I'm back from the rental firm. They hire out casting equipment to aluminium foundries, a few months at a time. They want a floor-standing six-axis casting ladle robot: a jointed arm with a power-tilted ladle, which dips melt from a holding furnace and pours it into a die. They will take 200 a year.

**The work**
- 50 kg payload at the tool flange, and 2.1 m reach to the wrist centre (to the nearest 0.1 m).
- Doses of up to 5 kg from a bath at 750 °C. The melt stands about 600 mm over the floor, 1.3 m from the robot's axis, and drops as it is used, so the robot must find its level.
- Furnace, die and skull bin may stand anywhere within 300° round the robot. It should swing at 100°/s or more.
- It should repeat its position within 0.5 mm at the flange.

**What it must fit**
- Their floor plates have four M20 studs at 570 by 420 mm, standing 75 mm up.
- It travels by forklift, complete with its ladle. The forks are 125 by 45 mm, at 800 mm centres, and the limit is 700 kg.
- Their other tools have the ISO 9409-1-100-6-M8 pattern.
- The supply is 400 V three-phase.

**What hire does to it**
- Every site has new operators. If one of the three main axes runs past its travel at full speed, a cheap wearing piece may be lost, but not the structure.
- In a power cut the arm must hold still with a full ladle.
- Units can stand in store for a year without power, and must still know the position of every axis.
- Ladles wear out. The foundry's fitter should change one on the robot with hand tools in 15 minutes.
- Expect radiant heat, splashes, dust and round-the-clock shifts.

**Design reasoning**

**Where the wrist has to be**

The ladle should hang plumb from dip to pour, so the tool is long: 905 mm from flange to ladle pivot, and 1,110 mm from the wrist centre. The melt stands 89 mm under the pivot in a dip, which puts the wrist at 600 + 89 + 1,110 = 1,799 mm.

With the shoulder 630 mm up and 250 mm out, a lower arm of 850 mm and 995 mm from elbow to wrist centre, the arm could dip as far as 250 + √(1,845² − 1,169²) = 1,677 mm from its axis. The longest reach is 250 + 850 + 995 = 2,095 mm.

The ladle tool comes to about 34 kg. With 5 kg of melt that makes 39 of the 50 kg. The cases that size the arm are full stretch with the payload, the tool held level, and an overrun.

**Keeping the ladle's drive out of the heat**

A motor on the ladle's pivot would be simplest, but it would sit 89 mm over the melt. I put it up the tool and drive the pivot by roller chain on 686 mm centres, so the motor's axis is 775 mm over the melt. A rubber belt would not stand the lower end. The gearhead's 120 N m peak pulls 120 / 0.0366 = 3.3 kN on the chain. An 08B-1 chain breaks at about 17.8 kN.

The lowest 160 mm of the housing is a nose of 420 stainless steel, 19 mm over the melt. The aluminium casing ends 179 mm over it. Shaft, nose and cover are all 420, which grows with heat nearly as bearing rings do. The bearings are oven types for 350 °C; one locates the shaft and the other floats.

The ladle is welded from 304 sheet, with 8 mm sides and a 6 mm bowl. It hangs from a hub on its far side. The near ear clears the shaft by 3.2 mm, which keeps its heat from the bearings.

Four stainless electrodes find the melt. One pair signals the level and the other signals overtravel, each on its own circuit.

**Cables through the axes that turn most**

A hose outside the base would wind round the turret over 300° of swing, so the harness rises through the middle of J1, and of J4 too. That needs hollow reducers with their motors off centre, 150 mm at J1 and 100 mm at J4, each with a spur pair. The two leads through J1 are 24 and 18 mm, in flared bushes of 47 mm bore.

J2 and J3 have free loops of 40 mm conduit. At J5 three leads run side by side without a common sleeve, so each bends by itself. P-clips hold the harness on each side of the joints. The tool's lead limits J6 to ±180°.

**One-sided arm, no balancer**

A forked lower arm would need a second bearing at each joint. The reducers have their own main bearings, so one side is enough, and it leaves room for the loops and motors. A balancer spring would relieve J2 but add another part to service. I estimate J2's load at full stretch, with the tool plumb, at 2,960 N m against 3,100 N m rated, so I leave the spring out.

The margin is thin: 140 / (9.81 × 0.85) = 17 kg more at the elbow would use it up. Held out level at full stretch, the ladle tool adds about 330 N m (worked out below), but with its melt it is 11 kg lighter than the payload: 2,960 + 326 − 11 × 9.81 × 1.845 = 3,087 N m, right at the rating. The controller will have to refuse programs that keep the arm there, unless weighing the first robot shows some margin. From the elbow to the wrist the castings are therefore A356 aluminium; base, turret and lower arm are ductile iron.

**Seven drives**

Cycloidal reducers suit the repeatability and shock loads. With the tool level, and its centre of mass taken 0.8 m from the wrist, it asks 34 × 9.81 × 0.8 + 5 × 9.81 × 1.2 = 326 N m.

- J1: 4,900 N m peak on roughly 600 kg m² gives 8 rad/s². At 120°/s the motor turns at 139.4 × 20 = 2,789 rpm, of 3,000.
- J3: about 1,100 N m with the tool plumb and 1,100 + 326 − 11 × 9.81 × 0.995 = 1,320 with it level, of 1,500 rated.
- J4: 326 N m with the tool out sideways, of 450. Its reducer bears 2,450 N m of tilt against an estimated 1,250 with the tool level.
- J5: 326 N m, of 400.
- J6: the full ladle, about 14 kg at 0.135 m, asks 19 N m, of 170.
- J7: even with those 14 kg at the lip, 14 × 9.81 × 0.3 = 41 N m, of 80.

Every motor has a brake. J2's holds 30 × 171 = 5,130 N m.

**Stops that are meant to be spent**

J1's stop post meets a C45 pin in a rubber sleeve. The pin bends in an overrun and is driven out from below. J2 and J3 end on polyurethane blocks, each held by one sunk screw. I estimate that a J2 block takes 1.1 kJ in 16 mm. J3's front limit is 74°, and its buffer gives to about 79°. A limit of 82° would let it give to about 87°, but with J4 between 0 and −80° the forearm clears the lower arm only up to 84° and, with J2 near 30°, the turret's front stop for J2 only up to about 81°. J4 to J7 have no hard stops and rely on the controller.

**Moving it and bolting it down**

Two fork tubes, 152 by 62 mm inside and 806 mm apart, are screwed to the turret. The foot has eight 22 mm holes, so the base can be turned a quarter on the same four studs. Foot, washer and nut take 59 of the studs' 75 mm.

**Making 200 a year**

Six large hollow shapes a robot suit sand casting. Weldments of these shapes would need much fitting, and would pull out of true. The castings mostly have 3 mm of stock on machined faces, 1.5° draft and walls of 8 to 13 mm. Seats that set a gear mesh are placed within 0.07 mm.

The nose has 4 mm walls in stainless steel, so it is investment cast. Flat covers and plates are laser cut, gears are hobbed and case-hardened, and the casing is routed from plate. Motors, reducers, chain, belt, bearings and connectors are bought.

**Assembly and service**

The turret starts upside down. It takes the J1 reducer and then the base, and is turned over. Lower arm, elbow, forearm and wrist follow, each centred on its reducer, the forearm by way of a ring. The ladle's arm is built aside, and takes the ladle once it hangs on the robot. The clips and the remaining covers go on last.

A worn ladle comes off after a split pin and a castle nut, with two M6 threads for a puller. Paired 6 mm holes take a gauge at each axis's zero.

**Check against the brief**

- Payload 50 kg: not shown. On estimated masses with the tool plumb, there is only 5% in hand at J2; held level, 50 kg at the flange asks at least 2,960 + 50 × 9.81 × 0.205 = 3,061 N m of 3,100. With the ladle tool level at full stretch J2 is right at its rating, to be checked by weighing. Before release its load must be summed from the detailed pieces; if that exceeds the rating, J2 needs the balancer spring or a larger reducer.
- Reach: met, 2.095 m.
- Dip at 600 mm height and 1.3 m out: met; the arm is fully stretched only at 1.68 m.
- 5 kg dose: about 5.1 kg by estimate, to be tested. Level finding in a 750 °C bath is also to be tested.
- 300° at 100°/s: met, 340° at 120°/s.
- 0.5 mm repeatability: to be tested.
- Studs, forks and flange pattern: met.
- 400 V three-phase: the motors are rated for it; the cabinet with their drives is a separate design.
- 700 kg: met. The budget is 546 kg, but my estimate of the detailed pieces is 612 kg, so the first one must be weighed.
- Overrun of the main axes: to be tested, once the blow on castings and reducers is worked out. At J3's front limit the forearm has only 81 − 79 = 2° in hand to the turret's front stop for J2, and 84 − 79 = 5° to the lower arm. Before the model's release, both clearances must be checked over J4's whole turn.
- Holding in a power cut: met by the brakes' ratings. J2 holds 5,130 N m against 3,087, J3 3,000 against 1,320, J4 795 and J5 735 against 326, J6 308 against 19, and J7 380 against 41.
- A year in store: met. 2 × 8.5 Ah / (7 × 0.1 mA) = 24,000 h, or 2.8 years.
- 15-minute ladle change: to be tested.
- Heat, splashes and dust round the clock: to be tested. The nose's temperature is only estimated, and the reducers' life has yet to be worked out from the duty cycle.

Weak spots still open:

- The reducers have ratios and torques at or near catalogue values but flanges drawn for this arm, which their suppliers must agree to.
- A jammed ladle at the drive's full 120 N m could mark the keyway in its hub: 120 / 0.0125 / (14 × 3) = 229 MPa, where 304 yields at about 205 even cold. The hub needs a longer key, or the drive a lower peak.

design.py (build123d, millimetres) builds the pieces and their assembly, and ends with product, the parts list, where each made piece names the folder of its shop programs. Its other words: bodies: what moves as one, the first standing still; joins: how the copies of a body hold; joints: a tree, each at 0 in the pose drawn; couples: gears, screws, belts and cables; cables: drawn only; order: each copy with the way it comes from, and how far; show: about six seconds of the product at work; stands: false if it is held, hung or bolted down; mounted: what a wall, door or bench holds; yearly: how many are made in a year; spec: the ratings, loads, sizes and flows of such a product; drives: what moves each axis; tools: tool points with their payload; tolerances: datums, sizes and fits that matter, by piece. Part 1 of 5:

FILE: design.py
"""Six-axis casting ladle robot: a 50 kg, 2.1 m arm with a servo ladle as its seventh axis."""

import math
from typing import NamedTuple

from build123d import *


# ---------------------------------------------------------------- Axes and pose
J2_X, J2_Z = 250, 630  # shoulder axis, from the turret's axis and the floor
LOWER_ARM = 850  # shoulder to elbow
ELBOW_OFFSET = 280  # elbow to the forearm's axis
FOREARM = 955  # elbow to the wrist centre
FLANGE_Z = -205  # wrist centre to the tool flange
PIVOT_Z = -1110  # wrist centre to the ladle's pivot
POSE = {"J1": -10, "J2": -25, "J3": 34, "J4": 0, "J5": 70, "J6": 12, "J7": 0}
# A bare flange turns 360 each way; with the ladle fitted, the controller holds J6 to the half turns that the tool's clipped cable allows
TRAVEL = {"J1": (-170, 170), "J2": (-70, 120), "J3": (-148, 74), "J4": (-180, 180), "J5": (-115, 115), "J6": (-180, 180), "J7": (-45, 120)}

STOCK = 3  # on the machined faces of castings
DRAFT = 1.5
BLEND = 6  # where two cast shapes meet
BREAK = 1  # bevel round the machined faces that a hand meets; it is cast on through the stock, so that the cutter leaves no square edge
FIT = 0.04  # play of a spigot, off its diameter
PRESS = 0.02  # by which a hole is under its dowel
JOURNAL = 0.012  # by which a shaft is over the inner ring that is pressed on it; outer rings slide in H7
LEAD, SHORT_LEAD = 1, 0.5  # chamfers at the mouths of deep and of shallow seats
PILOT = 4  # depth of the recess that centres a link on its reducer
DOWEL, DOWEL_L = 8, 18
DOWEL_HOLE = DOWEL + 0.25  # in the piece that is put on: the spigot centres it, and the dowel only clocks it
ZERO_D = 6  # each axis has a reamed hole in both its links; a gauge enters the pair at the axis's zero
PITCH = {3: 0.5, 4: 0.7, 5: 0.8, 6: 1, 8: 1.25, 10: 1.5, 12: 1.75, 16: 2, 20: 2.5}
CLEAR = {3: 3.4, 4: 4.5, 5: 5.5, 6: 6.6, 8: 9, 10: 11, 12: 13.5, 20: 22}
HEAD = {3: 5.5, 4: 7, 5: 8.5, 6: 10, 8: 13, 10: 16, 12: 18}  # ISO 4762
SOCKET = {3: 2.5, 4: 3, 5: 4, 6: 5, 8: 6, 10: 8, 12: 10}
KEYS = {19: (6, 6, 3.5, 22), 25: (8, 7, 4, 22), 32: (10, 8, 5, 40)}  # DIN 6885 by shaft: width, height, depth in the shaft, length
END_SCREW, END_WASHERS = {19: 5, 32: 8}, {19: (25, 3), 32: (40, 4)}
# The screws that carry a link or the tool on aluminium have hardened washers and thread lock, and are tightened to less than their class allows:
# M10 to 50 N m (30 kN, 137 MPa under the washer), M8 to 25 N m (19 kN, 168 MPa)
HARD_WASHERS = {8: (8.4, 15, 1.6), 10: (10.5, 20, 2)}  # ISO 7092 and ISO 7089, 300 HV


# ---------------------------------------------------------------- Bought units
class Reducer(NamedTuple):
    """A cycloidal reducer. z = 0 is the case's seat, and the output points along +z."""

    name: str
    outer: int  # flange diameter
    flange: int  # its thickness
    body: int  # diameter of spigot and body
    spigot: int  # length behind the seat
    length: int  # length in front of it
    hub: int  # diameter of the carrier
    face: int  # height of the carrier's face
    screws: tuple  # case: circle, count, thread
    hub_screws: tuple  # carrier: circle, count, thread
    bore: int  # for cables; 0 if solid
    ratio: float
    kg: float
    sunk: int = 0  # counterbores for the case screws


RV1 = Reducer("hollow cycloidal reducer, 34.86 to 1, 1960 N m", 340, 25, 280, 35, 46, 236, 54, (316, 16, 12), (184, 12, 12), 60, 34.86, 46)
RV2 = Reducer("cycloidal reducer, 171 to 1, 3136 N m", 340, 25, 280, 35, 57, 236, 65, (318, 24, 12), (184, 16, 12), 0, 171, 42)
RV3 = Reducer("cycloidal reducer, 150 to 1, 1600 N m", 238, 22, 190, 35, 52, 156, 58, (219, 12, 10), (120, 12, 10), 0, 150, 19)
RV4 = Reducer("hollow cycloidal reducer, 36.75 to 1, 980 N m, tilting moment 2450 N m", 268, 28, 190, 38, 28, 156, 38, (226, 12, 8), (120, 8, 10), 40, 36.75, 19.5, 9)
RV5 = Reducer("sealed cycloidal reducer with input shaft, 105 to 1, 412 N m", 216, 15, 160, 35, 21, 132, 27, (196, 16, 6), (90, 6, 10), 0, 105, 7.5)
RV6 = Reducer("cycloidal reducer with input shaft, 81 to 1, 245 N m", 168, 18, 130, 10, 48, 108, 53, (154, 16, 6), (80, 6, 8), 0, 81, 4.5)


class Motor(NamedTuple):
    """An AC servomotor. z = 0 is the flange's face, and the shaft points along +z."""

    name: str
    frame: int
    flange: int
    pilot: int
    circle: int
    screw: int
    body: int  # length without the encoder cap
    cap: tuple  # diameter, height
    shaft: tuple  # diameter, length
    kg: float


SERVO = "with 24 V brake of {} N m, 17-bit absolute encoder and FKM rotary shaft seal"
LARGE = Motor("AC servomotor 150 frame, 400 V 4.8 kW, 23 N m at 2000 rpm, 3000 at most, " + SERVO.format(30), 150, 16, 130, 165, 10, 250, (114, 36), (32, 58), 21)
ELBOW = Motor("AC servomotor 150 frame, 400 V 3.8 kW, 15 N m at 2400 rpm, 3000 at most, " + SERVO.format(20), 150, 16, 130, 165, 10, 212, (114, 36), (32, 58), 16)
ROLL = Motor("AC servomotor 110 frame, 400 V 1.8 kW, 6 N m at 3000 rpm, " + SERVO.format(8), 110, 12, 95, 130, 8, 175, (80, 24), (19, 50), 7.5)
BEND = Motor("AC servomotor 100 frame, 400 V 1.5 kW, 4.9 N m at 3000 rpm, 3500 at most, " + SERVO.format(7), 100, 10, 95, 115, 8, 152, (70, 28), (19, 45), 5.5)
SMALL = Motor("AC servomotor 80 frame, 400 V 1 kW, 3.2 N m at 3000 rpm, 3500 at most, " + SERVO.format(3.8), 80, 8, 70, 90, 5, 138, (68, 20), (19, 40), 3.3)
SHOULDER = 5  # a motor shaft's shoulder stands this far out of the flange
MOTOR_PILOT_H, MOTOR_SEAL, MOTOR_BEARING_Z = 3.3, (6, 7), -5  # a lip seal in the pilot keeps the gears' grease out of the motor: its section, and the face of the bearing behind it


def power_socket(m):
    """Where the power cable leaves its angled plug, on the motor's +x side, heading -y."""
    return Vector(m.frame / 2 + m.frame // 8, -m.frame // 4, -round(0.62 * m.body))


def encoder_socket(m):
    return Vector(m.cap[0] / 2 + m.frame // 7, -m.frame // 6, -m.body - m.cap[1] / 2)


class Gear(NamedTuple):
    module: float
    teeth: int
    width: int
    bore: int = 0
    length: int = 0  # with its hub
    hub: int = 0

    @property
    def backlash(self):
        return round(0.08 * self.module, 2)


J1_PINION, J1_WHEEL = Gear(2.5, 24, 30, 32, 54, 46), Gear(2.5, 96, 26)
J4_PINION, J4_WHEEL = Gear(2, 27, 24, 19, 46, 34), Gear(2, 73, 14)
J6_GEAR = Gear(1.5, 28, 16, 19, 36, 30)

# ---------------------------------------------------------------- Base
FOOT, FOOT_R, FOOT_H, FOOT_PAD, FOOT_RELIEF = 660, 75, 38, 190, 7
ANCHORS = [(sx * x, sy * y) for x, y in ((285, 210), (210, 285)) for sx in (1, -1) for sy in (1, -1)]
BASE_H, BASE_SEAT, BASE_UNDER = 215, 211, 188
J1_BUSH, J4_BUSH = 53, 35  # seats of the flared bushes that line both mouths of each cable tube
BUSH_L, BUSH_WALL, BUSH_FLARE, BUSH_PRESS = 19, 3, 8, 0.1
BUSH_BEAD, BUSH_GROOVE = (0.4, 16), (0.5, 15.5, 4)  # a bead on each bush snaps into a groove behind its seat: height or depth, distance from the mouth, width
SIDE_BOX_W, SIDE_BOX_Y, SIDE_BOX_H = 240, -328, 140
SIDE_COVER, SIDE_COVER_Z = (234, 126), 72
REAR_BOX_W, REAR_BOX_X, REAR_BOX_H = 340, -480, 180
REAR_PLATE, REAR_PLATE_T, REAR_PLATE_Z, REAR_FLOOR = (320, 160), 5, 92, 27
STOP_R, STOP_D, STOP_H, STOP_ANGLE = 229, 28, 36, 10  # the post under the turret
PIN_R, PIN_H, STOP_SOCKET, STOP_PRESS = 235, 70, 42, 0.04  # the post meets a pin on the base at 171.7 degrees; the pin takes an overrun at full speed, 1.6 kJ, by bending 0.7 rad
PIN_BOSS_UNDER = REAR_BOX_H - STOP_SOCKET - 10
SLEEVE_D, SLEEVE_L = 40, 25  # the pin's buffer
DRAIN_R, DRAIN_D, DRAIN_Z, DRAIN_RECESS = 106, 6, 199, (16, 26)  # J1's grease leaves through the carrier and the base's roof, by a plug in a recess
ANCHOR_L = 75
COVER_T = 3

# ---------------------------------------------------------------- Turret
DECK_R, DECK_UNDER, DECK_MID, DECK_TOP = 275, 272, 294, 315
SKIRT_R, SKIRT_Z = 212, 220
J1_SEAT = BASE_SEAT + RV1.face
DOME_R, DOME_TOP, J1_PAD = 146, 426, 435
J1_MOTOR_ANGLE = 200
J1_CENTRES = J1_PINION.module * (J1_PINION.teeth + J1_WHEEL.teeth) / 2
J1_MOTOR = (J1_CENTRES * math.cos(math.radians(J1_MOTOR_ANGLE)), J1_CENTRES * math.sin(math.radians(J1_MOTOR_ANGLE)))
J1_BEARING, J1_SEAL, J1_BEARING_Z = (70, 90, 10), (60, 80, 8), 412
SEAL_LEDGE, RING_FLOAT = 4, 1.5  # the ledge that a seal is pressed to, and the end room of a floating outer ring
DRUM_R, DRUM_Y = 185, (-12, 100)
DRUM_BORE, J2_SEAT = 346, 45
DISC_R, J2_PAD, J2_PAD_D = 140, -68, 244
SHELF_Z = 490
DECK_FEED, DECK_FEEDS, DISC_FEED = 70, (115, 262), 34  # ribs by which the casting's J1 seat and J2 motor pad are fed: width and angles under the deck, width in the disc
WING_Y, WING_X, WING_TOP = 315, (-180, 140), 340
POCKET_TUBE, POCKET_WALL, POCKET_Z = (160, 70, 300), 4, 366  # forklift pockets
POCKET_PLATE, POCKET_SCREW_Z = (330, 112, 8), 317
POCKET_X = sum(WING_X) / 2
POCKET_SCREWS = (-130, 0, 130)
J2_LUG, J2_LUG_ANGLE, J2_LUG_HOLE = [(0, 170), (0, 244, 4), (14, 244, 6), (92, 168)], 112, (22, 205)  # the front stop: along the rim and out from the axis; its face, from upright
# A block of 60 Shore D polyurethane ends J2's travel 1.5 degrees past each limit: it takes an overrun at full speed, 1.1 kJ, in 16 mm at 140 kN
J2_BUFFER, J2_BUFFER_R, J2_BUFFER_Y, J2_BUFFER_FLOOR = (52, 44, 40), 220, 76, 10
J2_STOP_Y, J2_REAR_SEAT, J2_REAR_FOOT = (50, 98), 534, 446  # the rear block stands on a bracket of the cheek

# ---------------------------------------------------------------- Lower arm
ARM_PARTING, ARM_WALL, HUB_R, HOOD_Z = 130, 8, 135, -40
ARM_FLANGE = [(-190, -190, 190), (120, -190, 150), (222, -62, 30), (222, -8, 40), (196, 72, 200), (170, 135, 200), (138, 208, 60), (35, 245, 300), (-98, 268, 12), (-190, 170, 200)]  # x, z, radius
ARM_OUTLINE = [(-186, HOOD_Z, 24), (214, HOOD_Z, 30), (246, 16, 50), (220, 88, 100), (188, 196, 150), (197, 280, 150), (150, 410, 400), (120, 560, 900), (HUB_R, 780, 500),
               (HUB_R, LOWER_ARM + HUB_R, HUB_R), (-HUB_R, LOWER_ARM + HUB_R, HUB_R), (-HUB_R, 800, 200), (-75, 610, 400), (-55, 380, 300), (-186, 120, 250)]
ARM_SWELL = [(58, 0, 30), (180, -14, 30), (186, 64, 100), (140, 190, 100), (112, 370, 17), (72, 370, 17), (76, 150, 100)]  # over the harness: x, and up from its foot
SWELL_FOOT, SWELL_H, SWELL_SLOPE = (123, 222), 18, 35
SWELL_HOLLOW = [(66, 10, 24), (172, -6, 24), (176, 64, 90), (134, 190, 100), (113, 320, 15), (78, 320, 15), (81, 150, 100)]  # the core follows the swell
ARM_RIBS, ARM_RIB = [((-6, 104), 176, 30), ((42, 70), 124, 86)], (24, 11)  # from the flange to the swell: middle, length and angle; width and height
ARM_J2_FACE, ARM_J2_INSIDE, ARM_J2_RIM = J2_SEAT + RV2.face, 133, 250
J3_SEAT = -35
ARM_J3_FACE, ARM_J3_INSIDE = J3_SEAT + RV3.face, 45
ARM_NEAR = [(119, 280, 500), (68, 645, 60), (ARM_J3_FACE - PILOT, 715, 30)]  # y, z, radius: the side toward the motors
ARM_FAR = [(ARM_J2_RIM - 3, 380, 900), (220, 600, 400), (148, 830, 100)]
ARM_MOUTH = [(42, 1100), (42, 896, 50), (92, 836, 40), (200, 818), (200, 1100)]  # the box ends open, under the elbow's flange
COLLAR_R, COLLAR_Y = (122, 131), -30
J2_CUP, J3_CUP = 260, 192
FEED_RIB, FEED_RIBS = 44, 4  # ribs across the flange's lightening groove, by which its rim is fed: width and count
ARM_LUG, ARM_LUG_ANGLE = (-64, -18), 16  # its rear face meets the turret's buffer, and its front face carries the other
HATCH, HATCH_T, HATCH_AT, HATCH_TURN, HATCH_PAD = (88, 116), 2, (24, 560), 10, 4
HATCH_BOSS = (12, 17)  # behind each of its screws: diameter, and depth under the pad
J3_LUG_R, J3_LUG_ANGLES = 170, (143, 177)
J3_LUG_FLANK, J3_LUG_Y = [(28.5, 138), (43.5, 187)], (10, COLLAR_Y)  # the lug between the two buffers: each flank's ends, across it and out from the axis; its root and its top
BUFFER, BUFFER_Y = (50, 30, 26), -2  # of 60 Shore D polyurethane; the ledge beside it keeps it from turning on its screw
BUFFER_SCREW, BUFFER_SINK, BUFFER_FLOOR = 5, 10, 5  # its sunk screw: thread, counterbore, and what is left under the head
CONDUIT = 40

# ---------------------------------------------------------------- Elbow housing
ELBOW_R, ELBOW_Y, J3_PAD = 135, -125, -152
J4_SEAT, J4_PAD, J4_PAD_T = 70, -70, 22
J4_MOTOR_ANGLE = 158
ELBOW_FEED = 44  # width of the two ribs in the gear room by which the casting's J3 seat is fed
J4_CENTRES = J4_PINION.module * (J4_PINION.teeth + J4_WHEEL.teeth) / 2
J4_MOTOR = (J4_CENTRES * math.cos(math.radians(J4_MOTOR_ANGLE)), J4_CENTRES * math.sin(math.radians(J4_MOTOR_ANGLE)))
J4_BEARING, J4_SEAL, J4_BEARING_X = (50, 65, 7), (40, 62, 7), -56
STOP_BLOCK, STOP_BLOCK_AT = (84, 38, 12), (157, -55, 100)
J3_STOP_Y = -5  # both stops reach this far across their buffers
REAR_STOP_L, REAR_STOP_W = 70, 40  # a lug that runs into the barrel meets the second buffer
REAR_STOP_PAST, REAR_STOP_OFF = 0.3, 12  # its face: degrees past J3's limit, and distance from that radius
BARREL_FLAT, BARREL_WALL = 88, 7  # the flat that lets the barrel fold back to the lower arm
BARREL_NOTCH, BARREL_NOTCH_Y = [(-90, 200), (0, 200), (-90, 318)], 62  # keeps the barrel off the arm's edge while that buffer gives: x, z, and its floor
ROLL_CLIP_X, BRACKET_PAD_X, BRACKET_Y, BRACKET_H = -125, -66, (46, 68), 40  # a bracket holds the harness on the J4 axis, behind its tube
BRACKET_SCREWS = [(sum(BRACKET_Y) / 2, z) for z in (15, 32)]

# ---------------------------------------------------------------- Forearm and wrist
RING_D, RING_X, RING_WEB = 262, (102, 142), 128
RING_SPIGOT, RING_SCREWS = 186, (232, 12, 10)
FOREARM_FLANGE, WASHER_SEAT_R = 160, 105  # the flange is faced from this radius outward for its washers
FOREARM_WALL = 8
FOREARM_ROWS = [(150, -100, 100, 100, 2), (260, -95, 95, 95, 2), (350, -90, 90, 90, 2), (430, -89, 91, 89, 2.1), (510, -89, 100, 93, 2.4), (600, -88, 116, 98, 2.9),
                (690, -86, 126, 100, 3.4), (780, -84, 128, 98, 3.8), (870, -84, 126, 94, 4), (950, -84, 122, 90, 4)]  # x, y from, y to, half height, fullness
SCOOP = [(480, -110), (590, -76, 300), (720, -66, 200), (792, -36, 40), (803, 88, 22), (1150, 88)]  # x, y, radius
WINDOW_X, WINDOW_H = 580, (122, 148)
J5_SEAT, J5_BOSS_R, J5_BOSS_Y = 57, 112, 106
BELT_PITCH, BELT_TEETH, BELT_W, PULLEY_TEETH = 5, 130, 15, 40  # HTD 5M
BELT_CENTRES = (BELT_TEETH - PULLEY_TEETH) * BELT_PITCH / 2
J5_MOTOR_X = FOREARM - BELT_CENTRES
BELT_FLOOR, BELT_RIM = 100, 158
MOTOR_PLATE, MOTOR_PLATE_SLOTS = (156, 116, 8), (132, 84)
BELT_OUTLINE = [(634, -76, 30), (830, -76, 200), (FOREARM + 62, -56, 56), (FOREARM + 62, 56, 56), (830, 76, 200), (634, 76, 30)]
BELT_SCREWS = [(641, 0), (FOREARM + 55, 0), *[(x, s * z) for x, z in ((690, 69), (810, 69), (950, 56)) for s in (1, -1)]]
WRIST_HUB_R, WRIST_HUB_Y = 91, (6, 34)
J6_SEAT, J6_PAD = -135, -52
J6_CENTRES = J6_GEAR.module * J6_GEAR.teeth
WRIST_CAP_SCREWS = [(80 * math.cos(math.radians(a)), 80 * math.sin(math.radians(a))) for a in (-15, 10, 90, 170, 195)]
FLANGE_D, FLANGE_T = 144, 19
ISO_CIRCLE, ISO_RECESS = 100, 63  # ISO 9409-1-100-6-M8

# ---------------------------------------------------------------- Ladle tool
ADAPTER_D, ADAPTER_T = 158, 27
CASING_TOP = FLANGE_Z - ADAPTER_T
CASING_W, CASING_Y, CASING_FLOOR, CASING_POCKET = 140, (-25, 17), 9, 112
CASING_CHAMFER = 2.5  # on the two back edges, which the J6 loop lies on
TONGUE, TONGUE_SCREWS = (104, 16, 64), [(x, z) for x in (-34, 34) for z in (-252, -280)]
LID_TOP = -303
CHAIN_PITCH, CHAIN_LINKS, SPROCKET_TEETH, CHAIN_Y = 12.7, 126, 18, -3  # ISO 606 08B-1
CHAIN_CENTRES = (CHAIN_LINKS - SPROCKET_TEETH) * CHAIN_PITCH / 2
J7_Z = PIVOT_Z + CHAIN_CENTRES
SPROCKET_BORE, SPROCKET_L, SPROCKET_T = 25, 24, 7.2
GEAR_PLATE, GEAR_PLATE_ENDS, GEARHEAD = (136, 8), (-58, 53), (100, 130, 80, 115)  # width and thickness; foot and top; frame, length, pilot, bolt circle
GEAR_PLATE_SCREWS = [(x, J7_Z + z) for x in (-58, 58) for z in (-38, 40)]
TAKE_UP = (-1, 10)  # two screws draw the plate up its slots to tension the chain, with the tool warm
LUG, DRAW_PITCH, DRAW_L = (64, 14, 10), 48, 80  # on the plate's back, for those screws
BOX, BOX_T, BOX_FOOT = (142, 132, 312), 2, 19
BOX_SCREWS = [(x, J7_Z + s * (BOX[1] / 2 + 10)) for x in (-51, 51) for s in (1, -1)]
VENT, VENT_PITCH, VENTS = 8, 15, (18, 7)
PIVOT_COVER_T, PIVOT_CIRCLE = 13, 118
# The nose, its cover and the lid stand 19 over the melt in a dip, and are of stainless steel; the aluminium casing ends 179 over it
NOSE_TOP, NOSE_WALL, NOSE_DRUM_Y, WAX_STOCK = 90, 4, 27, 1  # the joint's height over the pivot
STRAP, STRAP_X, STRAP_SCREW_Z = (20, 7, 50), 57, (12, 40)  # two straps hold the nose to the casing's back: width, thickness, lap
FRONT_BEARING, BACK_BEARING, BACK_BEARING_Y = (20, 37, 9), (30, 55, 13), 15  # the back one locates the shaft both ways, and the front one floats
HOT_FLOAT = 0.02  # by which the floating ring's seat is over size, so that it still slides at 350 C
BORE_CIRCLIP, SHAFT_CIRCLIP = (58, 2.15, 2), (28.6, 1.6, 1.5)  # DIN 472 55 x 2 and DIN 471 30 x 1.5: groove's diameter, its width, ring's thickness
HOUSING_D, HOUSING_Y = 66, (8, 34)
SHAFT_D, SHAFT_RUN, SHAFT_GAP, SHAFT_THREAD = 30, 29.6, 0.5, 16  # at the bearing, beyond it, the gap seal round it, and its end
SHAFT_TURN = 60  # its keys point this far up, so that a hex key reaches the sprocket's set screw through the nose's open top
HUB_D, HUB_SPIGOT, HUB_L, HUB_BORE, HUB_PLAY = 50, 42, 32, 25, 0.07  # the ladle's hub slides on a keyed seat, up to a shoulder
PULLER_CIRCLE = 38  # two M6 in the hub's end draw a worn ladle off
EAR_HOLE = 36  # the near ear clears the shaft, so that its heat stays out of the bearings
EAR_T, EAR_R, EAR_Y = 10, 40, 37
LADLE_W, SIDE_T, BOWL_T = 176, 8, 6
LADLE_Y = EAR_Y + EAR_T
FAR_EAR_Y = LADLE_Y + LADLE_W
BOWL_R, BOWL_BOTTOM, BOWL_SLOPES, BOWL_LEGS = 52, (6, -186), (53, 33), (128, 160)  # rear and front
LADLE_SIDE = [(-126, -55, 4), (-6, -211, 62), (153, -108, 4), (254, -155, 4), (265, -136, 6), (234, -104, 120), (140, -55, 130)]  # x, z, radius
EAR = [(-62, -100, 8), (62, -100, 8), (62, -50, 4), (EAR_R, -26, 4), (EAR_R, EAR_R, EAR_R), (-EAR_R, EAR_R, EAR_R), (-EAR_R, -26, 4), (-62, -50, 4)]
PROBE_D, PROBE_L, PROBE_X, PROBE_PLACES = 6, 420, -83, (-28, -10, 10, 28)
PROBE_DEPTHS = (89, 80, 80, 95)  # under the pivot: level, where the ladle lifts 5.1 kg; overtravel; overtravel's return, which stays dry; and level's return
HOLDER, HOLDER_Y, HOLDER_Z = (25, 75, 50), 2, -944
PROBES = [(HOLDER_Y + y, PIVOT_Z - depth) for y, depth in zip(PROBE_PLACES, PROBE_DEPTHS)]
INSULATOR, INSULATOR_COLLAR = (10, 20), (14, 6)  # diameter and length
TOOL_PLUG_D, TOOL_PLUG_L = 26, 56  # each half of the tool's connector

GROUND = Location()
L1 = Rot(0, 0, POSE["J1"])
L2 = L1 * Pos(J2_X, 0, J2_Z) * Rot(0, POSE["J2"], 0)
L3 = L2 * Pos(0, 0, LOWER_ARM) * Rot(0, POSE["J3"], 0)
L4 = L3 * Pos(0, 0, ELBOW_OFFSET) * Rot(POSE["J4"], 0, 0)
L5 = L4 * Pos(FOREARM, 0, 0) * Rot(0, POSE["J5"] - 90, 0)
L6 = L5 * Rot(0, 0, POSE["J6"])
L7 = L6 * Pos(0, 0, PIVOT_Z) * Rot(0, POSE["J7"], 0)

X, Y, Z = Vector(1, 0, 0), Vector(0, 1, 0), Vector(0, 0, 1)


# ---------------------------------------------------------------- Sketching
def facing(way, x=0, y=0, z=0):
    """The plane through a point that looks along way. Its x is the piece's x, or y where it looks along x."""
    return Plane((x, y, z), x_dir=Y if abs(way.X) > 0.5 else X, z_dir=way)


def level(z):
    return facing(Z, z=z)


def flank(y):
    """Sketch in x and z; extrusions run toward -y."""
    return facing(-Y, y=y)


def across(x):
    """Sketch in y and z; extrusions run toward +x."""
    return facing(X, x=x)


def polar(r, angle):
    return r * math.cos(math.radians(angle)), r * math.sin(math.radians(angle))


def ring(d, count, start=None):
    """Points evenly spaced on a circle, straddling its x axis unless start says otherwise."""
    return [polar(d / 2, (180 / count if start is None else start) + k * 360 / count) for k in range(count)]


def corners(w, h, x=0, y=0):
    return [(x + sx * w / 2, y + sy * h / 2) for sx, sy in ((-1, -1), (1, -1), (1, 1), (-1, 1))]


def rect(w, h, r=0, x=0, y=0):
    return [(*p, r) for p in corners(w, h, x, y)]


def span(x0, x1, y0, y1, r=0):
    return rect(abs(x1 - x0), abs(y1 - y0), r, (x0 + x1) / 2, (y0 + y1) / 2)


def sketch(plane, points):
    """A face inside the corners (x, y) or (x, y, radius)."""
    points = [p for k, p in enumerate(points) if p[:2] != points[k - 1][:2]]
    if sum(a[0] * b[1] - a[1] * b[0] for a, b in zip(points, [*points[1:], points[0]])) < 0:
        points = points[::-1]
    spots, edges, turns = [Vector(p[0], p[1]) for p in points], [], []
    for k, here in enumerate(spots):
        r = points[k][2] if len(points[k]) > 2 else 0
        back, on = (spots[k - 1] - here).normalized(), (spots[(k + 1) % len(spots)] - here).normalized()
        half = math.radians(back.get_angle(on)) / 2
        turns.append((here + back * (r / math.tan(half)), here + (back + on).normalized() * (r / math.sin(half) - r), here + on * (r / math.tan(half))) if r else (here, None, here))
    for k, (start, middle, end) in enumerate(turns):
        if (start - turns[k - 1][2]).length > 1e-5:
            edges.append(Edge.make_line(turns[k - 1][2], start))
        if middle is not None:
            edges.append(Edge.make_three_point_arc(start, middle, end))
    face = Face(Wire(edges))
    return plane * (face if face.normal_at().Z > 0 else -face)


def disc(plane, d, x=0, y=0):
    return plane * Pos(x, y) * Face(Wire.make_circle(d / 2))


def inset(points, by):
    """The corners of an anticlockwise outline, moved inward."""
    moved = []
    for k, p in enumerate(points):
        a, here, b = (Vector(q[0], q[1]) for q in (points[k - 1], p, points[(k + 1) % len(points)]))
        u, v = (here - a).normalized(), (b - here).normalized()
        to = here + (Z.cross(u) + Z.cross(v)) * (by / (1 + u.dot(v)))
        r = p[2] if len(p) > 2 else 0
        moved.append((to.X, to.Y, max(r - math.copysign(1, u.cross(v).Z) * by, 2) if r else 0))
    return moved


def spun(profile, plane=Plane.XY):
    """The solid that the corners (radius, height) sweep about the plane's normal."""
    return plane * Solid.revolve(sketch(Plane.XZ, profile), 360, Axis.Z)


def rod(plane, d, z0, z1, x=0, y=0):
    return plane * Solid.make_cylinder(d / 2, abs(z1 - z0), Plane((x, y, min(z0, z1))))


def slab(plane, points, height, draft=0, edge=0, bevel=0):
    """An outline raised (or sunk) by height, with draft, and its far edge rounded or bevelled."""
    face = sketch(plane, points)
    if draft:
        solid = Solid.extrude_taper(face if height > 0 else -face, plane.z_dir * height, draft)
    else:
        solid = Solid.extrude(face, plane.z_dir * height)
    far = solid.faces().sort_by(Axis(plane.origin, plane.z_dir * height))[-1].edges()
    return solid.fillet(edge, far) if edge else solid.chamfer(bevel, None, far) if bevel else solid


def bevelled(r, z, way, stock):
    """The corners (radius, height) at the rim of a round machined face that looks up or down, in rising order."""
    return [(r, z - way * BREAK), (r - BREAK - stock, z + way * stock)][::way]


def tube_section(x, y0, y1, half, fullness):
    """The forearm's outline across x: 2 is an ellipse, 4 nearly square. Its sides lean in from the parting."""
    middle, wide, halves = (y0 + y1) / 2, (y1 - y0) / 2, []
    for up in (1, -1):
        points = []
        for k in range(13):
            c, s = polar(1, 15 * k)
            r = (abs(c) ** fullness + abs(s) ** fullness) ** (-1 / fullness)
            points.append(Vector(x, middle + (wide - 0.02 * half * r * s) * r * c, up * half * r * s))
        halves.append(Edge.make_spline(points, [Vector(0, -0.03, up), Vector(0, -0.03, -up)], parameters=list(range(13))))
    return Wire(halves)


def teeth(plane, gear, turn=0):
    """Involute spur teeth, 20 degrees; a tooth stands on the x axis, turned by turn."""
    pitch, angle = gear.module * gear.teeth / 2, math.radians(20)
    base, tip, root = pitch * math.cos(angle), pitch + gear.module, pitch - 1.25 * gear.module

    def half(r):
        roll = math.acos(min(base / r, 1))
        return math.degrees((math.pi * gear.module / 2 - gear.backlash / 2) / (2 * pitch) + math.tan(angle) - angle - math.tan(roll) + roll)

    low = max(base, root)
    edges = []
    for k in range(gear.teeth):
        at = turn + k * 360 / gear.teeth
        for side in (-1, 1):
            edges.append(Edge.make_three_point_arc(*[polar(r, at + side * half(r)) for r in (low, (low + tip) / 2, tip)]))
            if low > root:
                edges.append(Edge.make_line(polar(root, at + side * half(low)), polar(low, at + side * half(low))))
        edges.append(Edge.make_three_point_arc(*[polar(tip, at + side * half(tip)) for side in (-1, 0, 1)]))
        edges.append(Edge.make_three_point_arc(polar(root, at + half(low)), polar(root, at + 180 / gear.teeth), polar(root, at + 360 / gear.teeth - half(low))))
    face = Face(Wire.combine(edges)[0])
    return plane * (face if face.normal_at().Z > 0 else -face)


# ---------------------------------------------------------------- Holes
class Drilled(NamedTuple):
    at: Vector
    along: Vector
    d: float
    depth: float  # to the drill's tip
    tap: int = 0
    thread: float = 0
    reamed: bool = False
    pitch: float = 0


def drilled(plane, points, d, depth, reamed=False):
    """Holes that go in against the plane's normal."""
    return [Drilled(plane.from_local_coords(p), -plane.z_dir, d, depth, reamed=reamed) for p in points]


def tapped(plane, points, m, thread, pitch=0, depth=0):
    step = pitch or PITCH[m]
    return [Drilled(plane.from_local_coords(p), -plane.z_dir, round(m - step + 0.001, 1), depth or round(thread + 2 * step + 0.3 * m), m, thread, pitch=pitch) for p in points]


def bores(holes):
    """What the holes take away: threads at their major diameter, and the point of a 118 degree drill."""
    cuts = []
    for h in holes:
        mouth = [(h.tap / 2, 0), (h.tap / 2, h.thread), (h.d / 2, h.thread)] if h.tap else [(h.d / 2, 0)]
        cuts.append(spun([(0, 0), *mouth, (h.d / 2, h.depth - 0.3 * h.d), (0, h.depth)], Plane(h.at, z_dir=h.along)))
    return cuts


def zero_hole(plane, depth=11):
    return drilled(plane, [(0, 0)], ZERO_D, depth, reamed=True)


class Seat(NamedTuple):
    """A bore that centres another piece. Its plane lies in the mouth, and looks out of it."""

    mouth: Plane
    d: float
    lead: float = LEAD
    grade: str = "H7"
    position: float = 0  # of those that set a mesh of gears


MESH = 0.07  # zone for the axis of each such seat; the motor pilots of J2 and J3 are also cut in line with their reducers' bores, in one set-up


def lead_ins(seats):
    return [spun([(0, -s.lead - 1), (s.d / 2 - 1, -s.lead - 1), (s.d / 2 + s.lead + 0.2, 0.2), (0, 0.2)], s.mouth) for s in seats]


def case_points(rv):
    return ring(*rv.screws[:2])


def hub_points(rv):
    return ring(*rv.hub_screws[:2], start=15 if rv is RV6 else 0 if rv is RV5 else None)


def dowel_point(rv):
    return polar(rv.hub_screws[0] / 2, 225 if rv is RV6 else 90 if rv is RV5 else 0)


def motor_points(motor):
    return ring(motor.circle, 4)


# The seats of reducers and motors, each in the frame of the link that carries it
CASE1, HUB1 = facing(-Z, z=J1_SEAT), facing(-Z, z=J1_SEAT)
CASE2, HUB2 = facing(Y, J2_X, J2_SEAT, J2_Z), facing(Y, y=J2_SEAT)
CASE3, HUB3 = facing(Y, y=J3_SEAT), facing(Y, y=J3_SEAT, z=LOWER_ARM)
CASE4, HUB4 = facing(X, J4_SEAT, z=ELBOW_OFFSET), facing(X, J4_SEAT)
CASE5, HUB5 = facing(-Y, FOREARM, J5_SEAT), facing(-Y, y=J5_SEAT)
CASE6, HUB6 = facing(-Z, z=J6_SEAT), facing(-Z, z=J6_SEAT)
MOTOR1 = facing(-Z, *J1_MOTOR, J1_PAD)
MOTOR2 = facing(Y, J2_X, J2_PAD, J2_Z)
MOTOR3 = facing(Y, y=J3_PAD)
MOTOR4 = facing(X, J4_PAD, J4_MOTOR[0], ELBOW_OFFSET + J4_MOTOR[1])
MOTOR5 = facing(Y, J5_MOTOR_X, BELT_FLOOR)
MOTOR6 = facing(-Z, 0, -J6_CENTRES, J6_PAD)
GEARHEAD7 = facing(Y, 0, CASING_Y[0] - GEAR_PLATE[1], J7_Z)
MOTOR7 = GEARHEAD7.offset(-GEARHEAD[1])


def back(plane):
    return Plane(plane.origin, plane.x_dir, -plane.z_dir)


def case_seat(case, rv):
    return Seat(case, rv.body, position=MESH)


def hub_seat(hub, rv):
    return Seat(back(hub.offset(rv.face - PILOT)), rv.hub, SHORT_LEAD)


def motor_seat(pad, motor):
    return Seat(back(pad), motor.pilot, SHORT_LEAD, position=MESH)


def hub_holes(seat, rv, wall):
    """In the link that sits on a carrier: the screws' holes, and the dowel's."""
    face = back(seat.offset(rv.face))
    flip = lambda points: [(x, -y) for x, y in points]
    return drilled(face, flip(hub_points(rv)), CLEAR[rv.hub_screws[2]], wall + 7) + drilled(face, flip([dowel_point(rv)]), DOWEL_HOLE, 13)


def grease_ports(plane, points, wall):
    return tapped(plane, points, 10, 15 if wall <= 12 else 10, pitch=1, depth=wall + 8)


# ---------------------------------------------------------------- Clips that hold the harness on each side of the joints
class Clip(NamedTuple):
    """A lined P-clip. Its tab lies on seat, round the screw, and its loop stands on the seat's -x side."""

    body: str
    bore: int
    screw: int
    seat: Plane


CLIP_TAB, CLIP_LINING, CLIP_NECK = 1.6, 2, 11
J5_BUNDLE, J5_LEADS = 20, {"tool": (4, 0), "power": (-6, 0), "encoder": (-2.7, -6.3)}  # three leads cross J5 side by side: the bore that grips them, and the place of each in it
CLIPS = {
    "power": Clip("base", 24, 6, Plane((-302, -83, REAR_FLOOR), -Y, Z)),
    "signal": Clip("base", 18, 6, Plane((-302, 80, REAR_FLOOR), Y, Z)),
    "turret": Clip("turret", CONDUIT, 6, Plane((-45, 89, 600), X + Y, Z)),
    "motors": Clip("turret", 28, 6, Plane((20, -96, J2_REAR_SEAT), X, Z)),
    "lower arm": Clip("lower arm", CONDUIT, 6, Plane((159, 168, -70), -X, Y)),
    "mouth": Clip("lower arm", CONDUIT, 6, Plane((-19, 113, 763), -X, Y)),
    "elbow": Clip("elbow", CONDUIT, 6, Plane((55, 141, 303), X.rotate(Axis.Y, -35), Y)),
    "roll": Clip("elbow", 22, 6, Plane((ROLL_CLIP_X, 22, ELBOW_OFFSET - 13), Y, Z)),
    "forearm": Clip("forearm", 22, 6, Plane((594, 55, -12), Z, -Y)),
    "window": Clip("forearm", J5_BUNDLE, 6, Plane((800, -14, -79), X + Y, Z)),
    "hub": Clip("wrist", J5_BUNDLE, 6, Plane(Rot(0, 15, -DRAFT) * Plane((1 - WRIST_HUB_R, 18, 0), Y + Z, -X).location)),
    "bell": Clip("wrist", 12, 5, Plane((*polar(RV6.outer / 2 - 1, 135), -124), X + Y, Y - X)),
    "tool lead": Clip("flange", 12, 5, Plane((-54, CASING_Y[1], -360), -X, Y)),
    "tool": Clip("flange", TOOL_PLUG_D, 5, Plane((-61, CASING_Y[1], -490), -X, Y)),
    "probes": Clip("flange", 6, 5, Plane((-CASING_W / 2, -8, -690), -Y, -X)),
}


def clip_post(name, height):
    """The cast blade that carries a clip."""
    clip = CLIPS[name]
    reach, spread = clip.bore / 2 + CLIP_NECK, height * math.tan(math.radians(DRAFT))
    return slab(clip.seat.offset(-height), span(-reach - 9 - spread, 9 + spread, -7 - spread, 7 + spread, 5 + spread), height, DRAFT)


def clip_hole(name, thread=12, depth=0):
    return tapped(CLIPS[name].seat, [(0, 0)], CLIPS[name].screw, thread, depth=depth)


# ================================================================ Base
SIDE_FACE = facing(-Y, y=SIDE_BOX_Y, z=SIDE_COVER_Z)
REAR_FACE = facing(-X, REAR_BOX_X, z=REAR_PLATE_Z)
SIDE_SCREWS = corners(SIDE_COVER[0] - 20, SIDE_COVER[1] - 20)
REAR_OUTLINE, REAR_SCREWS = rect(*REAR_PLATE, 6), corners(REAR_PLATE[0] - 20, REAR_PLATE[1] - 20)
FOOT_PADS = corners(FOOT - FOOT_PAD, FOOT - FOOT_PAD)
BASE_STOP, TURRET_STOP, STOP_SEAT = polar(PIN_R, STOP_ANGLE + 180), polar(STOP_R, STOP_ANGLE), SKIRT_Z + STOP_H
PIN_SEAT, POST_SEAT = Seat(facing(Z, *BASE_STOP, REAR_BOX_H), STOP_D), Seat(facing(-Z, *TURRET_STOP, STOP_SEAT), STOP_D)
BUSH_SEAT = Seat(facing(-Z, z=BASE_UNDER), J1_BUSH)  # its upper edge holds the cable tube in
BASE_SEATS = [hub_seat(HUB1, RV1), PIN_SEAT, BUSH_SEAT]
BELL_R = 212.5  # at the height of the holes in its rim
DRAIN_MOUTH = facing(X, BELL_R, z=DRAIN_Z)
DRAIN_PORT = DRAIN_MOUTH.offset(3 - DRAIN_RECESS[1])
CLIP_ACCESS = [tuple(CLIPS[name].seat.origin)[:2] for name in ("power", "signal")]  # plugged holes for the key, over the clips' screws


def base_skin(stock=0):
    with BuildPart() as skin:
        add(slab(level(FOOT_RELIEF), rect(FOOT, FOOT, FOOT_R), FOOT_H - FOOT_RELIEF, DRAFT, 3))
        between = FOOT - 2 * FOOT_PAD
        for w, h in ((between, FOOT + 40), (FOOT + 40, between)):  # the foot is thinner between its corner pads
            add(slab(level(FOOT_H + 1), rect(w, h), -FOOT_RELIEF - 1, 30), mode=Mode.SUBTRACT)
        for x, y in FOOT_PADS:
            add(slab(level(FOOT_RELIEF), rect(FOOT_PAD - 4, FOOT_PAD - 4, FOOT_R, x, y), -FOOT_RELIEF - stock, 3))
        add(slab(level(FOOT_RELIEF), rect(30, 130, 4, FOOT / 2 - 7), 22, DRAFT, 2))  # the front datum for setting up
        add(spun([(0, 20), (276, 20), (276, 30), (267, 33, 6), (264, 72, 60), (214, 166, 90), *bevelled(211, BASE_H, 1, stock), (0, BASE_H + stock)]))
        side = [(REAR_BOX_X - 20, REAR_BOX_W / 2 + 3, 0), (-294, REAR_BOX_W / 2 + 3, 30), (-250, REAR_BOX_W / 2 + 13, 30), (-90, REAR_BOX_W / 2 + 13, 0)]  # the box steps out where it meets the bell
        add(slab(level(FOOT_RELIEF), side + [(x, -y, r) for x, y, r in side[::-1]], REAR_BOX_H - FOOT_RELIEF, DRAFT, 8))
        fillet(skin.edges(Select.NEW), BLEND)
        add(slab(across(REAR_BOX_X), rect(500, 600), -50), mode=Mode.SUBTRACT)
        add(slab(flank(-150), span(-SIDE_BOX_W / 2, SIDE_BOX_W / 2, FOOT_RELIEF, SIDE_BOX_H)[:2] + [(SIDE_BOX_W / 2 - 3, SIDE_BOX_H, 6), (3 - SIDE_BOX_W / 2, SIDE_BOX_H, 6)], -SIDE_BOX_Y - 150))
        fillet(skin.edges(Select.NEW).filter_by_position(Axis.Z, FOOT_H, BASE_H), BLEND)
        add(slab(flank(SIDE_BOX_Y), span(-SIDE_BOX_W / 2 - 2, SIDE_BOX_W / 2 + 2, 0, 60), 10), mode=Mode.SUBTRACT)
    return skin.part


def base_rooms(stock=0):
    """The bell, and the two boxes that open into it."""
    with BuildPart() as rooms:
        add(spun([(0, -10), (288, -10), (286, 17, 4), (259, 17, 4), (256, 71, 50), (202, 156, 60), (195, BASE_UNDER, 26), (112, BASE_UNDER), (112 - stock, BASE_UNDER - stock), (J1_BUSH / 2 - stock, BASE_UNDER - stock),
                  (J1_BUSH / 2 - stock, BASE_SEAT + stock), (RV1.hub / 2 - stock, BASE_SEAT + stock), (RV1.hub / 2 - stock, BASE_H + 10), (0, BASE_H + 10)]))
        add(slab(across(REAR_BOX_X + 16), span(9 - REAR_BOX_W / 2, REAR_BOX_W / 2 - 9, FOOT_RELIEF + 9, REAR_BOX_H - 9, 12), 150))
        add(slab(across(REAR_BOX_X + 100), span(9 - REAR_BOX_W / 2, REAR_BOX_W / 2 - 9, REAR_FLOOR, REAR_BOX_H - 9, 12), 260))
        add(slab(REAR_FACE.offset(8), rect(REAR_PLATE[0] - 44, REAR_PLATE[1] - 36, 14), -40))
        add(slab(SIDE_FACE.offset(8), rect(SIDE_COVER[0] - 40, SIDE_COVER[1] - 30, 14), -40))
        add(slab(SIDE_FACE.offset(-16), rect(SIDE_COVER[0] - 18, SIDE_COVER[1] - 22, 12, 0, 6), -150))
        add(Rot(0, 0, STOP_ANGLE + 180) * slab(level(BASE_UNDER + 4), span(PIN_R - 60, PIN_R + 30, -30, 30, 24), PIN_BOSS_UNDER - BASE_UNDER - 4, 2, 6), mode=Mode.SUBTRACT)  # holds the stop pin
    return rooms.part


def base_roof_holes():
    """For the machining fixture."""
    return drilled(level(BASE_H + STOCK), ring(RV1.screws[0], 4), 11, BASE_H - BASE_UNDER + 10)


def base_fixture_holes():
    return drilled(level(FOOT_H), [(-110, 302), (110, 302), (-262, 262)], 11, FOOT_H + 8)


def base_holes():
    return (drilled(level(FOOT_H), ANCHORS, CLEAR[20], FOOT_H + 12) + hub_holes(HUB1, RV1, BASE_SEAT - BASE_UNDER)
            + drilled(PIN_SEAT.mouth.offset(-STOP_SOCKET), [(0, 0)], 13.5, 16)  # for driving a bent pin out
            + drilled(level(BASE_SEAT), [(DRAIN_R, 0)], DRAIN_D, BASE_SEAT - DRAIN_Z) + drilled(DRAIN_MOUTH, [(0, 0)], *DRAIN_RECESS)
            + tapped(DRAIN_PORT, [(0, 0)], 10, 10, pitch=1, depth=DRAIN_PORT.origin.X - DRAIN_R + DRAIN_D)
            + grease_ports(level(REAR_BOX_H), CLIP_ACCESS, 9) + zero_hole(facing(Y, y=BELL_R, z=BASE_H - 12))
            + tapped(SIDE_FACE, SIDE_SCREWS, 6, 11) + tapped(REAR_FACE, REAR_SCREWS, 6, 11)
            + [h for name in ("power", "signal") for h in tapped(back(CLIPS[name].seat).offset(REAR_FLOOR - FOOT_RELIEF), [(0, 0)], 6, REAR_FLOOR - FOOT_RELIEF + 2)])


def bush_groove(mouth, seat, end=sum(BUSH_GROOVE[1:])):
    return rod(mouth, seat + 2 * BUSH_GROOVE[0], -BUSH_GROOVE[1], -end)


def make_base():
    with BuildPart() as base:
        add(base_skin())
        add([base_rooms(), rod(PIN_SEAT.mouth, STOP_D, -STOP_SOCKET, 5)], mode=Mode.SUBTRACT)
        add([*lead_ins(BASE_SEATS), bush_groove(BUSH_SEAT.mouth, J1_BUSH, BASE_H - BASE_UNDER)], mode=Mode.SUBTRACT)
        add(bores(base_roof_holes() + base_fixture_holes() + base_holes()), mode=Mode.SUBTRACT)
    return base.part


# ================================================================ Turret
SHOULDER_AXIS = facing(Y, J2_X, 0, J2_Z)
FRONT_STOP = Plane(facing(-Y, J2_X, J2_STOP_Y[0], J2_Z).location * Rot(0, 0, -J2_LUG_ANGLE))
REAR_BUFFER = facing(Z, J2_X - J2_BUFFER_R, J2_BUFFER_Y, J2_REAR_SEAT)
DECK_HOLES = [(x, y) for x in (-130, 90) for y in (-268, 268)]  # for lifting and for the machining fixture
TURRET_PORTS = [(-30, 106), (0, -108)]  # grease goes in at one, and out at the other
DOME_PORT, DOME_VENT = facing(-Y, 0, -159, 367), facing(Z, -10, 110, DOME_TOP)  # J1's grease goes in at the side, and out through the base
J1_BEARING_SEAT, J1_SEAL_SEAT = Seat(facing(-Z, z=J1_BEARING_Z - 1), J1_BEARING[1], position=MESH), Seat(level(J1_PAD), J1_SEAL[1], grade="H8")
TURRET_SEATS = [case_seat(CASE1, RV1), case_seat(CASE2, RV2), motor_seat(MOTOR1, LARGE), motor_seat(MOTOR2, LARGE), J1_BEARING_SEAT, J1_SEAL_SEAT, POST_SEAT]
ZERO2_R = 182
WING_PAD = [(x + way * over, WING_Y + out) for x, way in zip(WING_X, (-1, 1)) for over, out in [(2, -23), (2, -BREAK), (2 - BREAK - STOCK, STOCK + 0.4)][::way]]  # as cast, in plan

def turret_skin(stock=0):
    top = J2_Z + DRUM_R
    with BuildPart() as skin:
        add(spun([(0, SKIRT_Z), (SKIRT_R - 2, SKIRT_Z, 2), (SKIRT_R, DECK_UNDER), (DECK_R - 1, DECK_UNDER, 8), (DECK_R, DECK_MID), (DECK_R - 1, DECK_TOP, 6),
                  (DOME_R + 3, DECK_TOP, 8), (DOME_R, DOME_TOP, 22), (62, DOME_TOP), (57, J1_PAD), (0, J1_PAD)]))
        add(spun([(SKIRT_R + 1, DECK_UNDER - 4), (DECK_R - 9, DECK_UNDER - 4), (DECK_R - 11, DECK_TOP - 10, 6), (SKIRT_R + 2, DECK_TOP - 10, 6)]), mode=Mode.SUBTRACT)
        add(spun([(0, STOP_SEAT), (25, STOP_SEAT, 3), (41, DECK_UNDER + 4), (42, DECK_TOP - 4), (0, DECK_TOP - 4)], facing(Z, *TURRET_STOP)))  # holds the stop post
        for side in (1, -1):  # the wings that carry the forklift pockets
            wing = [(WING_X[0], WING_Y - 6), (WING_X[0], 196), (-60, 258), (60, 258), (214, 160), (WING_X[1] + 4, 262, 30), (WING_X[1], WING_Y - 6)]
            add(slab(level(DECK_MID), [(p[0], side * p[1], *p[2:]) for p in wing], DECK_TOP - DECK_MID - 2, DRAFT))
            add(slab(level(DECK_MID), [(x, side * y) for x, y in WING_PAD[::side]], WING_TOP - DECK_MID, DRAFT, bevel=BREAK + STOCK))
            add(slab(flank(side * (WING_Y + 2 * stock)), rect(600, 1000), -side * 20), mode=Mode.SUBTRACT)
        add(slab(level(DECK_TOP - 5), rect(162, 162, 18, *J1_MOTOR), J1_PAD + stock - DECK_TOP + 5, DRAFT, bevel=BREAK + stock))
        fillet(skin.edges(Select.NEW), BLEND)
        add([clip_post(name, CLIPS[name].seat.origin.Z - DOME_TOP + 4) for name in ("turret", "motors")])
        fillet(skin.edges(Select.NEW), BLEND / 2)
        add(slab(level(DECK_TOP - 4), span(-16, 16, DOME_PORT.origin.Y - 1.5, -125, 9), 76, DRAFT, 6))  # boss for the grease plug
        fillet(skin.edges(Select.NEW), BLEND / 2)
        # the cheek: the drum, and the smaller disc that carries the motor, both run down into the deck
        foot = [(52, DECK_TOP - 8), (252, DECK_TOP - 8), (312, 362, 90)]
        add(slab(flank(DRUM_Y[1]), [*foot, (J2_X + DRUM_R, 572, DRUM_R), (J2_X + DRUM_R, top, DRUM_R), (J2_X - DRUM_R, top, DRUM_R), (J2_X - DRUM_R, 540, 400)], DRUM_Y[1] - DRUM_Y[0], 1, 5))
        add(slab(flank(DRUM_Y[0] + 10), [(58, DECK_TOP - 8), (246, DECK_TOP - 8), (308, 364, 90), (J2_X + DISC_R, 606, DISC_R), (J2_X + DISC_R, J2_Z + DISC_R, DISC_R),
                                         (J2_X - DISC_R, J2_Z + DISC_R, DISC_R), (J2_X - DISC_R, 570, 150), (58, 470, 60)], DRUM_Y[0] + 10 - J2_PAD - 4, 1, 8))
        fillet(skin.edges(Select.NEW).filter_by_position(Axis.Z, SHELF_Z, top), BLEND)
        add(spun([(0, J2_PAD - stock), *bevelled(J2_PAD_D / 2, J2_PAD, -1, stock), (J2_PAD_D / 2, J2_PAD + 10), (0, J2_PAD + 10)], SHOULDER_AXIS))
        # the ribbed shelf under the shoulder motor
        plans = [(DECK_TOP - 4, [(54, -50), (54, -190, 10), (200, -170, 20), (252, -98, 8), (256, -50)]), (SHELF_Z, [(58, -50), (58, -180, 10), (226, -160, 20), (338, -98, 8), (342, -50)])]
        top_plan = plans.pop()[1]
        plans += [(SHELF_Z - down, inset(top_plan, by)) for down, by in ((5, 0), (1.5, 1.5), (0, 5))]  # its edge is rounded
        add(Solid.make_loft([sketch(level(z), plan).outer_wire() for z, plan in plans], ruled=True))
        add(slab(FRONT_STOP.offset(J2_STOP_Y[0] - J2_STOP_Y[1]), J2_LUG, J2_STOP_Y[1] - J2_STOP_Y[0], edge=3))
        tip, root = REAR_BUFFER.origin.X - J2_BUFFER[0] / 2 - 6, J2_X - DRUM_R + 4
        add(slab(flank(J2_STOP_Y[1]), [(tip, J2_REAR_SEAT, 2), (tip, J2_REAR_SEAT - 14, 6), (root - 6, J2_REAR_FOOT), (root, J2_REAR_SEAT)], J2_STOP_Y[1] - J2_STOP_Y[0]))
    return skin.part


def turret_gear_room(stock=0):
    """Under the dome: the seat of the J1 reducer, and room for its gears."""
    with BuildPart() as room:
        r, seat, floor = RV1.body / 2 - stock, J1_BEARING[1] / 2 - stock, J1_BEARING_Z + J1_BEARING[2] + RING_FLOAT - stock
        ledge = J1_SEAL[1] / 2 - SEAL_LEDGE - stock
        seal = [] if stock else [(ledge, J1_PAD - J1_SEAL[2]), (J1_SEAL[1] / 2, J1_PAD - J1_SEAL[2])]
        add(spun([(0, SKIRT_Z - 10), (SKIRT_R - 8, SKIRT_Z - 10), (SKIRT_R - 8, DECK_TOP - 10, 6), (175, DECK_TOP - 10, 6), (174, J1_SEAT - stock), (r, J1_SEAT - stock), (r, J1_SEAT + RV1.spigot + 3 - stock),
                  (DOME_R - 11, J1_SEAT + RV1.spigot + 3 - stock), (DOME_R - 11, DECK_TOP + 4), (DOME_R - 6, DECK_TOP + 14), (DOME_R - 8, DOME_TOP - 9, 14), (60, DOME_TOP - 9), (56, J1_BEARING_Z - 1), (seat, J1_BEARING_Z - 1),
                  (seat, floor), (ledge, floor), *seal, (ledge if stock else J1_SEAL[1] / 2, J1_PAD + 10), (0, J1_PAD + 10)]))
        add([Rot(0, 0, a) * slab(level(DECK_TOP), span(160, SKIRT_R + 4, -DECK_FEED / 2, DECK_FEED / 2), DECK_UNDER - DECK_TOP, 2 * DRAFT, 4) for a in DECK_FEEDS], mode=Mode.SUBTRACT)
        add([rod(facing(Z, *J1_MOTOR), 26, J1_PAD - 27, J1_PAD, x, y) for x, y in motor_points(LARGE) if x > 0], mode=Mode.SUBTRACT)  # keep the inner motor screws out of the grease
        add(slab(facing(Z, *J1_MOTOR, DECK_TOP), rect(140, 140, 12), J1_PAD - 32 - DECK_TOP))
        add(rod(facing(Z, *J1_MOTOR), LARGE.pilot - 2 * stock, J1_PAD - 40, J1_PAD + 10))
    return room.part


def turret_cheek_rooms(stock=0):
    with BuildPart() as rooms:
        extrude(sketch(flank(DRUM_Y[1] - 10), [(68, DECK_TOP), (246, DECK_TOP), (299, 368, 70), (352, 530, 10), (100, 530, 10), (68, 466, 40)]), DRUM_Y[1] - 10 - J2_PAD - 12)
        extrude(sketch(flank(DRUM_Y[1] - 10), [(200, DECK_TOP + 4), (249, DECK_TOP + 4), (303, 368, 70), (385, 510, 4), (200, 510)]), DRUM_Y[1] - DRUM_Y[0] - 20)
        add(rod(SHOULDER_AXIS, 2 * DRUM_R - 2, DRUM_Y[0] + 2, DRUM_Y[1]), mode=Mode.SUBTRACT)
        add(rod(SHOULDER_AXIS, 2 * DISC_R, J2_PAD, DRUM_Y[1]), mode=Mode.SUBTRACT)
        add(spun([(0, DECK_MID), (DOME_R + 4, DECK_MID), (DOME_R + 1, DOME_TOP + 1, 22), (0, DOME_TOP + 1)]), mode=Mode.SUBTRACT)
        add(slab(flank(DRUM_Y[1] + 8), span(160, 262, 340, 410, 24), 30))  # holds the core
        add(slab(Plane((274, -6, 388), Y, (0.86, 0, -0.5)), rect(78, 46, 22), 70))  # drains the cheek
        pilot, r = LARGE.pilot / 2 - stock, RV2.body / 2 - stock
        add(spun([(0, J2_PAD - 10), (pilot, J2_PAD - 10), (pilot, J2_PAD + 32), (96, J2_PAD + 32, 4), (102, J2_PAD + 15, 4), (DISC_R - 11, J2_PAD + 15, 6), (DISC_R - 11, J2_SEAT - RV2.spigot - 3 + stock),
                  (r, J2_SEAT - RV2.spigot - 3 + stock), (r, J2_SEAT + stock), (DRUM_BORE / 2 - stock, J2_SEAT + stock), (DRUM_BORE / 2 - stock, DRUM_Y[1] + 8), (0, DRUM_Y[1] + 8)], SHOULDER_AXIS))
        floor = J2_SEAT - RV2.spigot - 3
        rib = [(J2_PAD + 10, 90), (J2_PAD + 32, 90), (floor, RV2.body / 2 - 20), (floor + stock, RV2.body / 2 - 20 + stock), (floor + stock, DISC_R + 2), (J2_PAD + 10, DISC_R - 2)]
        add(slab(facing(X, J2_X - DISC_FEED / 2, z=J2_Z), rib, DISC_FEED), mode=Mode.SUBTRACT)
        add(slab(flank(-66), span(147, 199, DECK_TOP + 6, SHELF_Z - 13, 8), 130))  # pockets between the ribs
        add(slab(flank(-66), [(210, DECK_TOP + 6, 8), (241, DECK_TOP + 6, 8), (316, SHELF_Z - 13, 8), (228, SHELF_Z - 13, 8)], 130))
        add(slab(across(44), span(-168, -70, DECK_TOP + 6, SHELF_Z - 13, 10), 94) - rod(Plane.XY, 2 * DOME_R + 8, DECK_MID, DOME_TOP + 2))
    return rooms.part


def turret_fixture_holes():
    return drilled(level(DECK_TOP), DECK_HOLES, 9, 30)


def turret_holes():
    seen = [p for p in ring(*RV2.screws[:2]) if p[1] > (-70 if p[0] > 0 else -40)]  # these go right through the drum
    holes = tapped(CASE1, case_points(RV1), 12, 24) + tapped(back(MOTOR1), motor_points(LARGE), 10, 17) + clip_hole("turret") + clip_hole("motors")
    holes += tapped(CASE2, case_points(RV2), 12, 24) + drilled(facing(-Y, J2_X, DRUM_Y[0], J2_Z), seen, 10.3, 36) + tapped(back(MOTOR2), motor_points(LARGE), 10, 22)
    holes += drilled(FRONT_STOP, [J2_LUG_HOLE], 9, 54) + tapped(REAR_BUFFER, [(0, 0)], 6, 15)  # for the transport lock, and for the buffer
    holes += grease_ports(back(MOTOR2), TURRET_PORTS, 16) + grease_ports(DOME_VENT, [(0, 0)], 12) + grease_ports(DOME_PORT, [(0, 0)], 20)
    holes += drilled(POST_SEAT.mouth.offset(-STOP_SOCKET), [(0, 0)], 9, 22)  # lets the air out as the post is pressed in
    holes += zero_hole(facing(Y, y=SKIRT_R - 1, z=SKIRT_Z + 12)) + zero_hole(facing(Y, J2_X, DRUM_Y[1], J2_Z - ZERO2_R), 9)  # J1 and J2
    for side in (1, -1):
        holes += tapped(facing(Y * side, POCKET_X, side * WING_Y, POCKET_SCREW_Z), [(x, 0) for x in POCKET_SCREWS], 12, 20)
    return holes


def make_turret():
    with BuildPart() as turret:
        add(turret_skin())
        add([turret_gear_room(), turret_cheek_rooms(), rod(POST_SEAT.mouth, STOP_D, -STOP_SOCKET, 1)], mode=Mode.SUBTRACT)
        add(lead_ins(TURRET_SEATS), mode=Mode.SUBTRACT)
        under = turret.edges().filter_by(Axis.X).filter_by_position(Axis.Z, DECK_MID - 1, DECK_MID + 1).sort_by(Axis.Y)
        chamfer([under[0], under[-1]], BREAK)  # the lower edges of the fork pockets' pads
        add(bores(turret_fixture_holes() + turret_holes()), mode=Mode.SUBTRACT)
    return turret.part


# ================================================================ Lower arm
ARM_LOW, ARM_HIGH = facing(Y), facing(Y, z=LOWER_ARM)
NEAR_SLOPE = (ARM_NEAR[0][0] - ARM_NEAR[1][0]) / (ARM_NEAR[1][1] - ARM_NEAR[0][1])
HATCH_FACE = Plane((HATCH_AT[0], ARM_NEAR[0][0] - NEAR_SLOPE * (HATCH_AT[1] - ARM_NEAR[0][1]), HATCH_AT[1]), X, (0, -1, -NEAR_SLOPE))
HATCH_FACE = Plane(HATCH_FACE.location * Pos(0, 0, HATCH_PAD) * Rot(0, 0, HATCH_TURN))
HATCH_SCREWS = corners(HATCH[0] - 14, HATCH[1] - 14)
BUFFER_LEDGES = [facing(-Y, 0, BUFFER_Y, LOWER_ARM).location * Rot(0, 0, -a) * Pos(0, J3_LUG_R) for a in J3_LUG_ANGLES]
BUFFER_LUG = facing(-Y, 0, 70, LOWER_ARM).location * Rot(0, 0, -sum(J3_LUG_ANGLES) / 2)
J3_LUG_ROOT = BUFFER_LUG * Pos(0, 0, BUFFER_LUG.position.Y - J3_LUG_Y[0])
ARM_FIXTURE = ring(44, 2, start=0)  # also jacking holes
ARM_STOP = Plane(flank(J2_BUFFER_Y).location * Rot(0, 0, ARM_LUG_ANGLE) * Pos(0, J2_BUFFER_R))
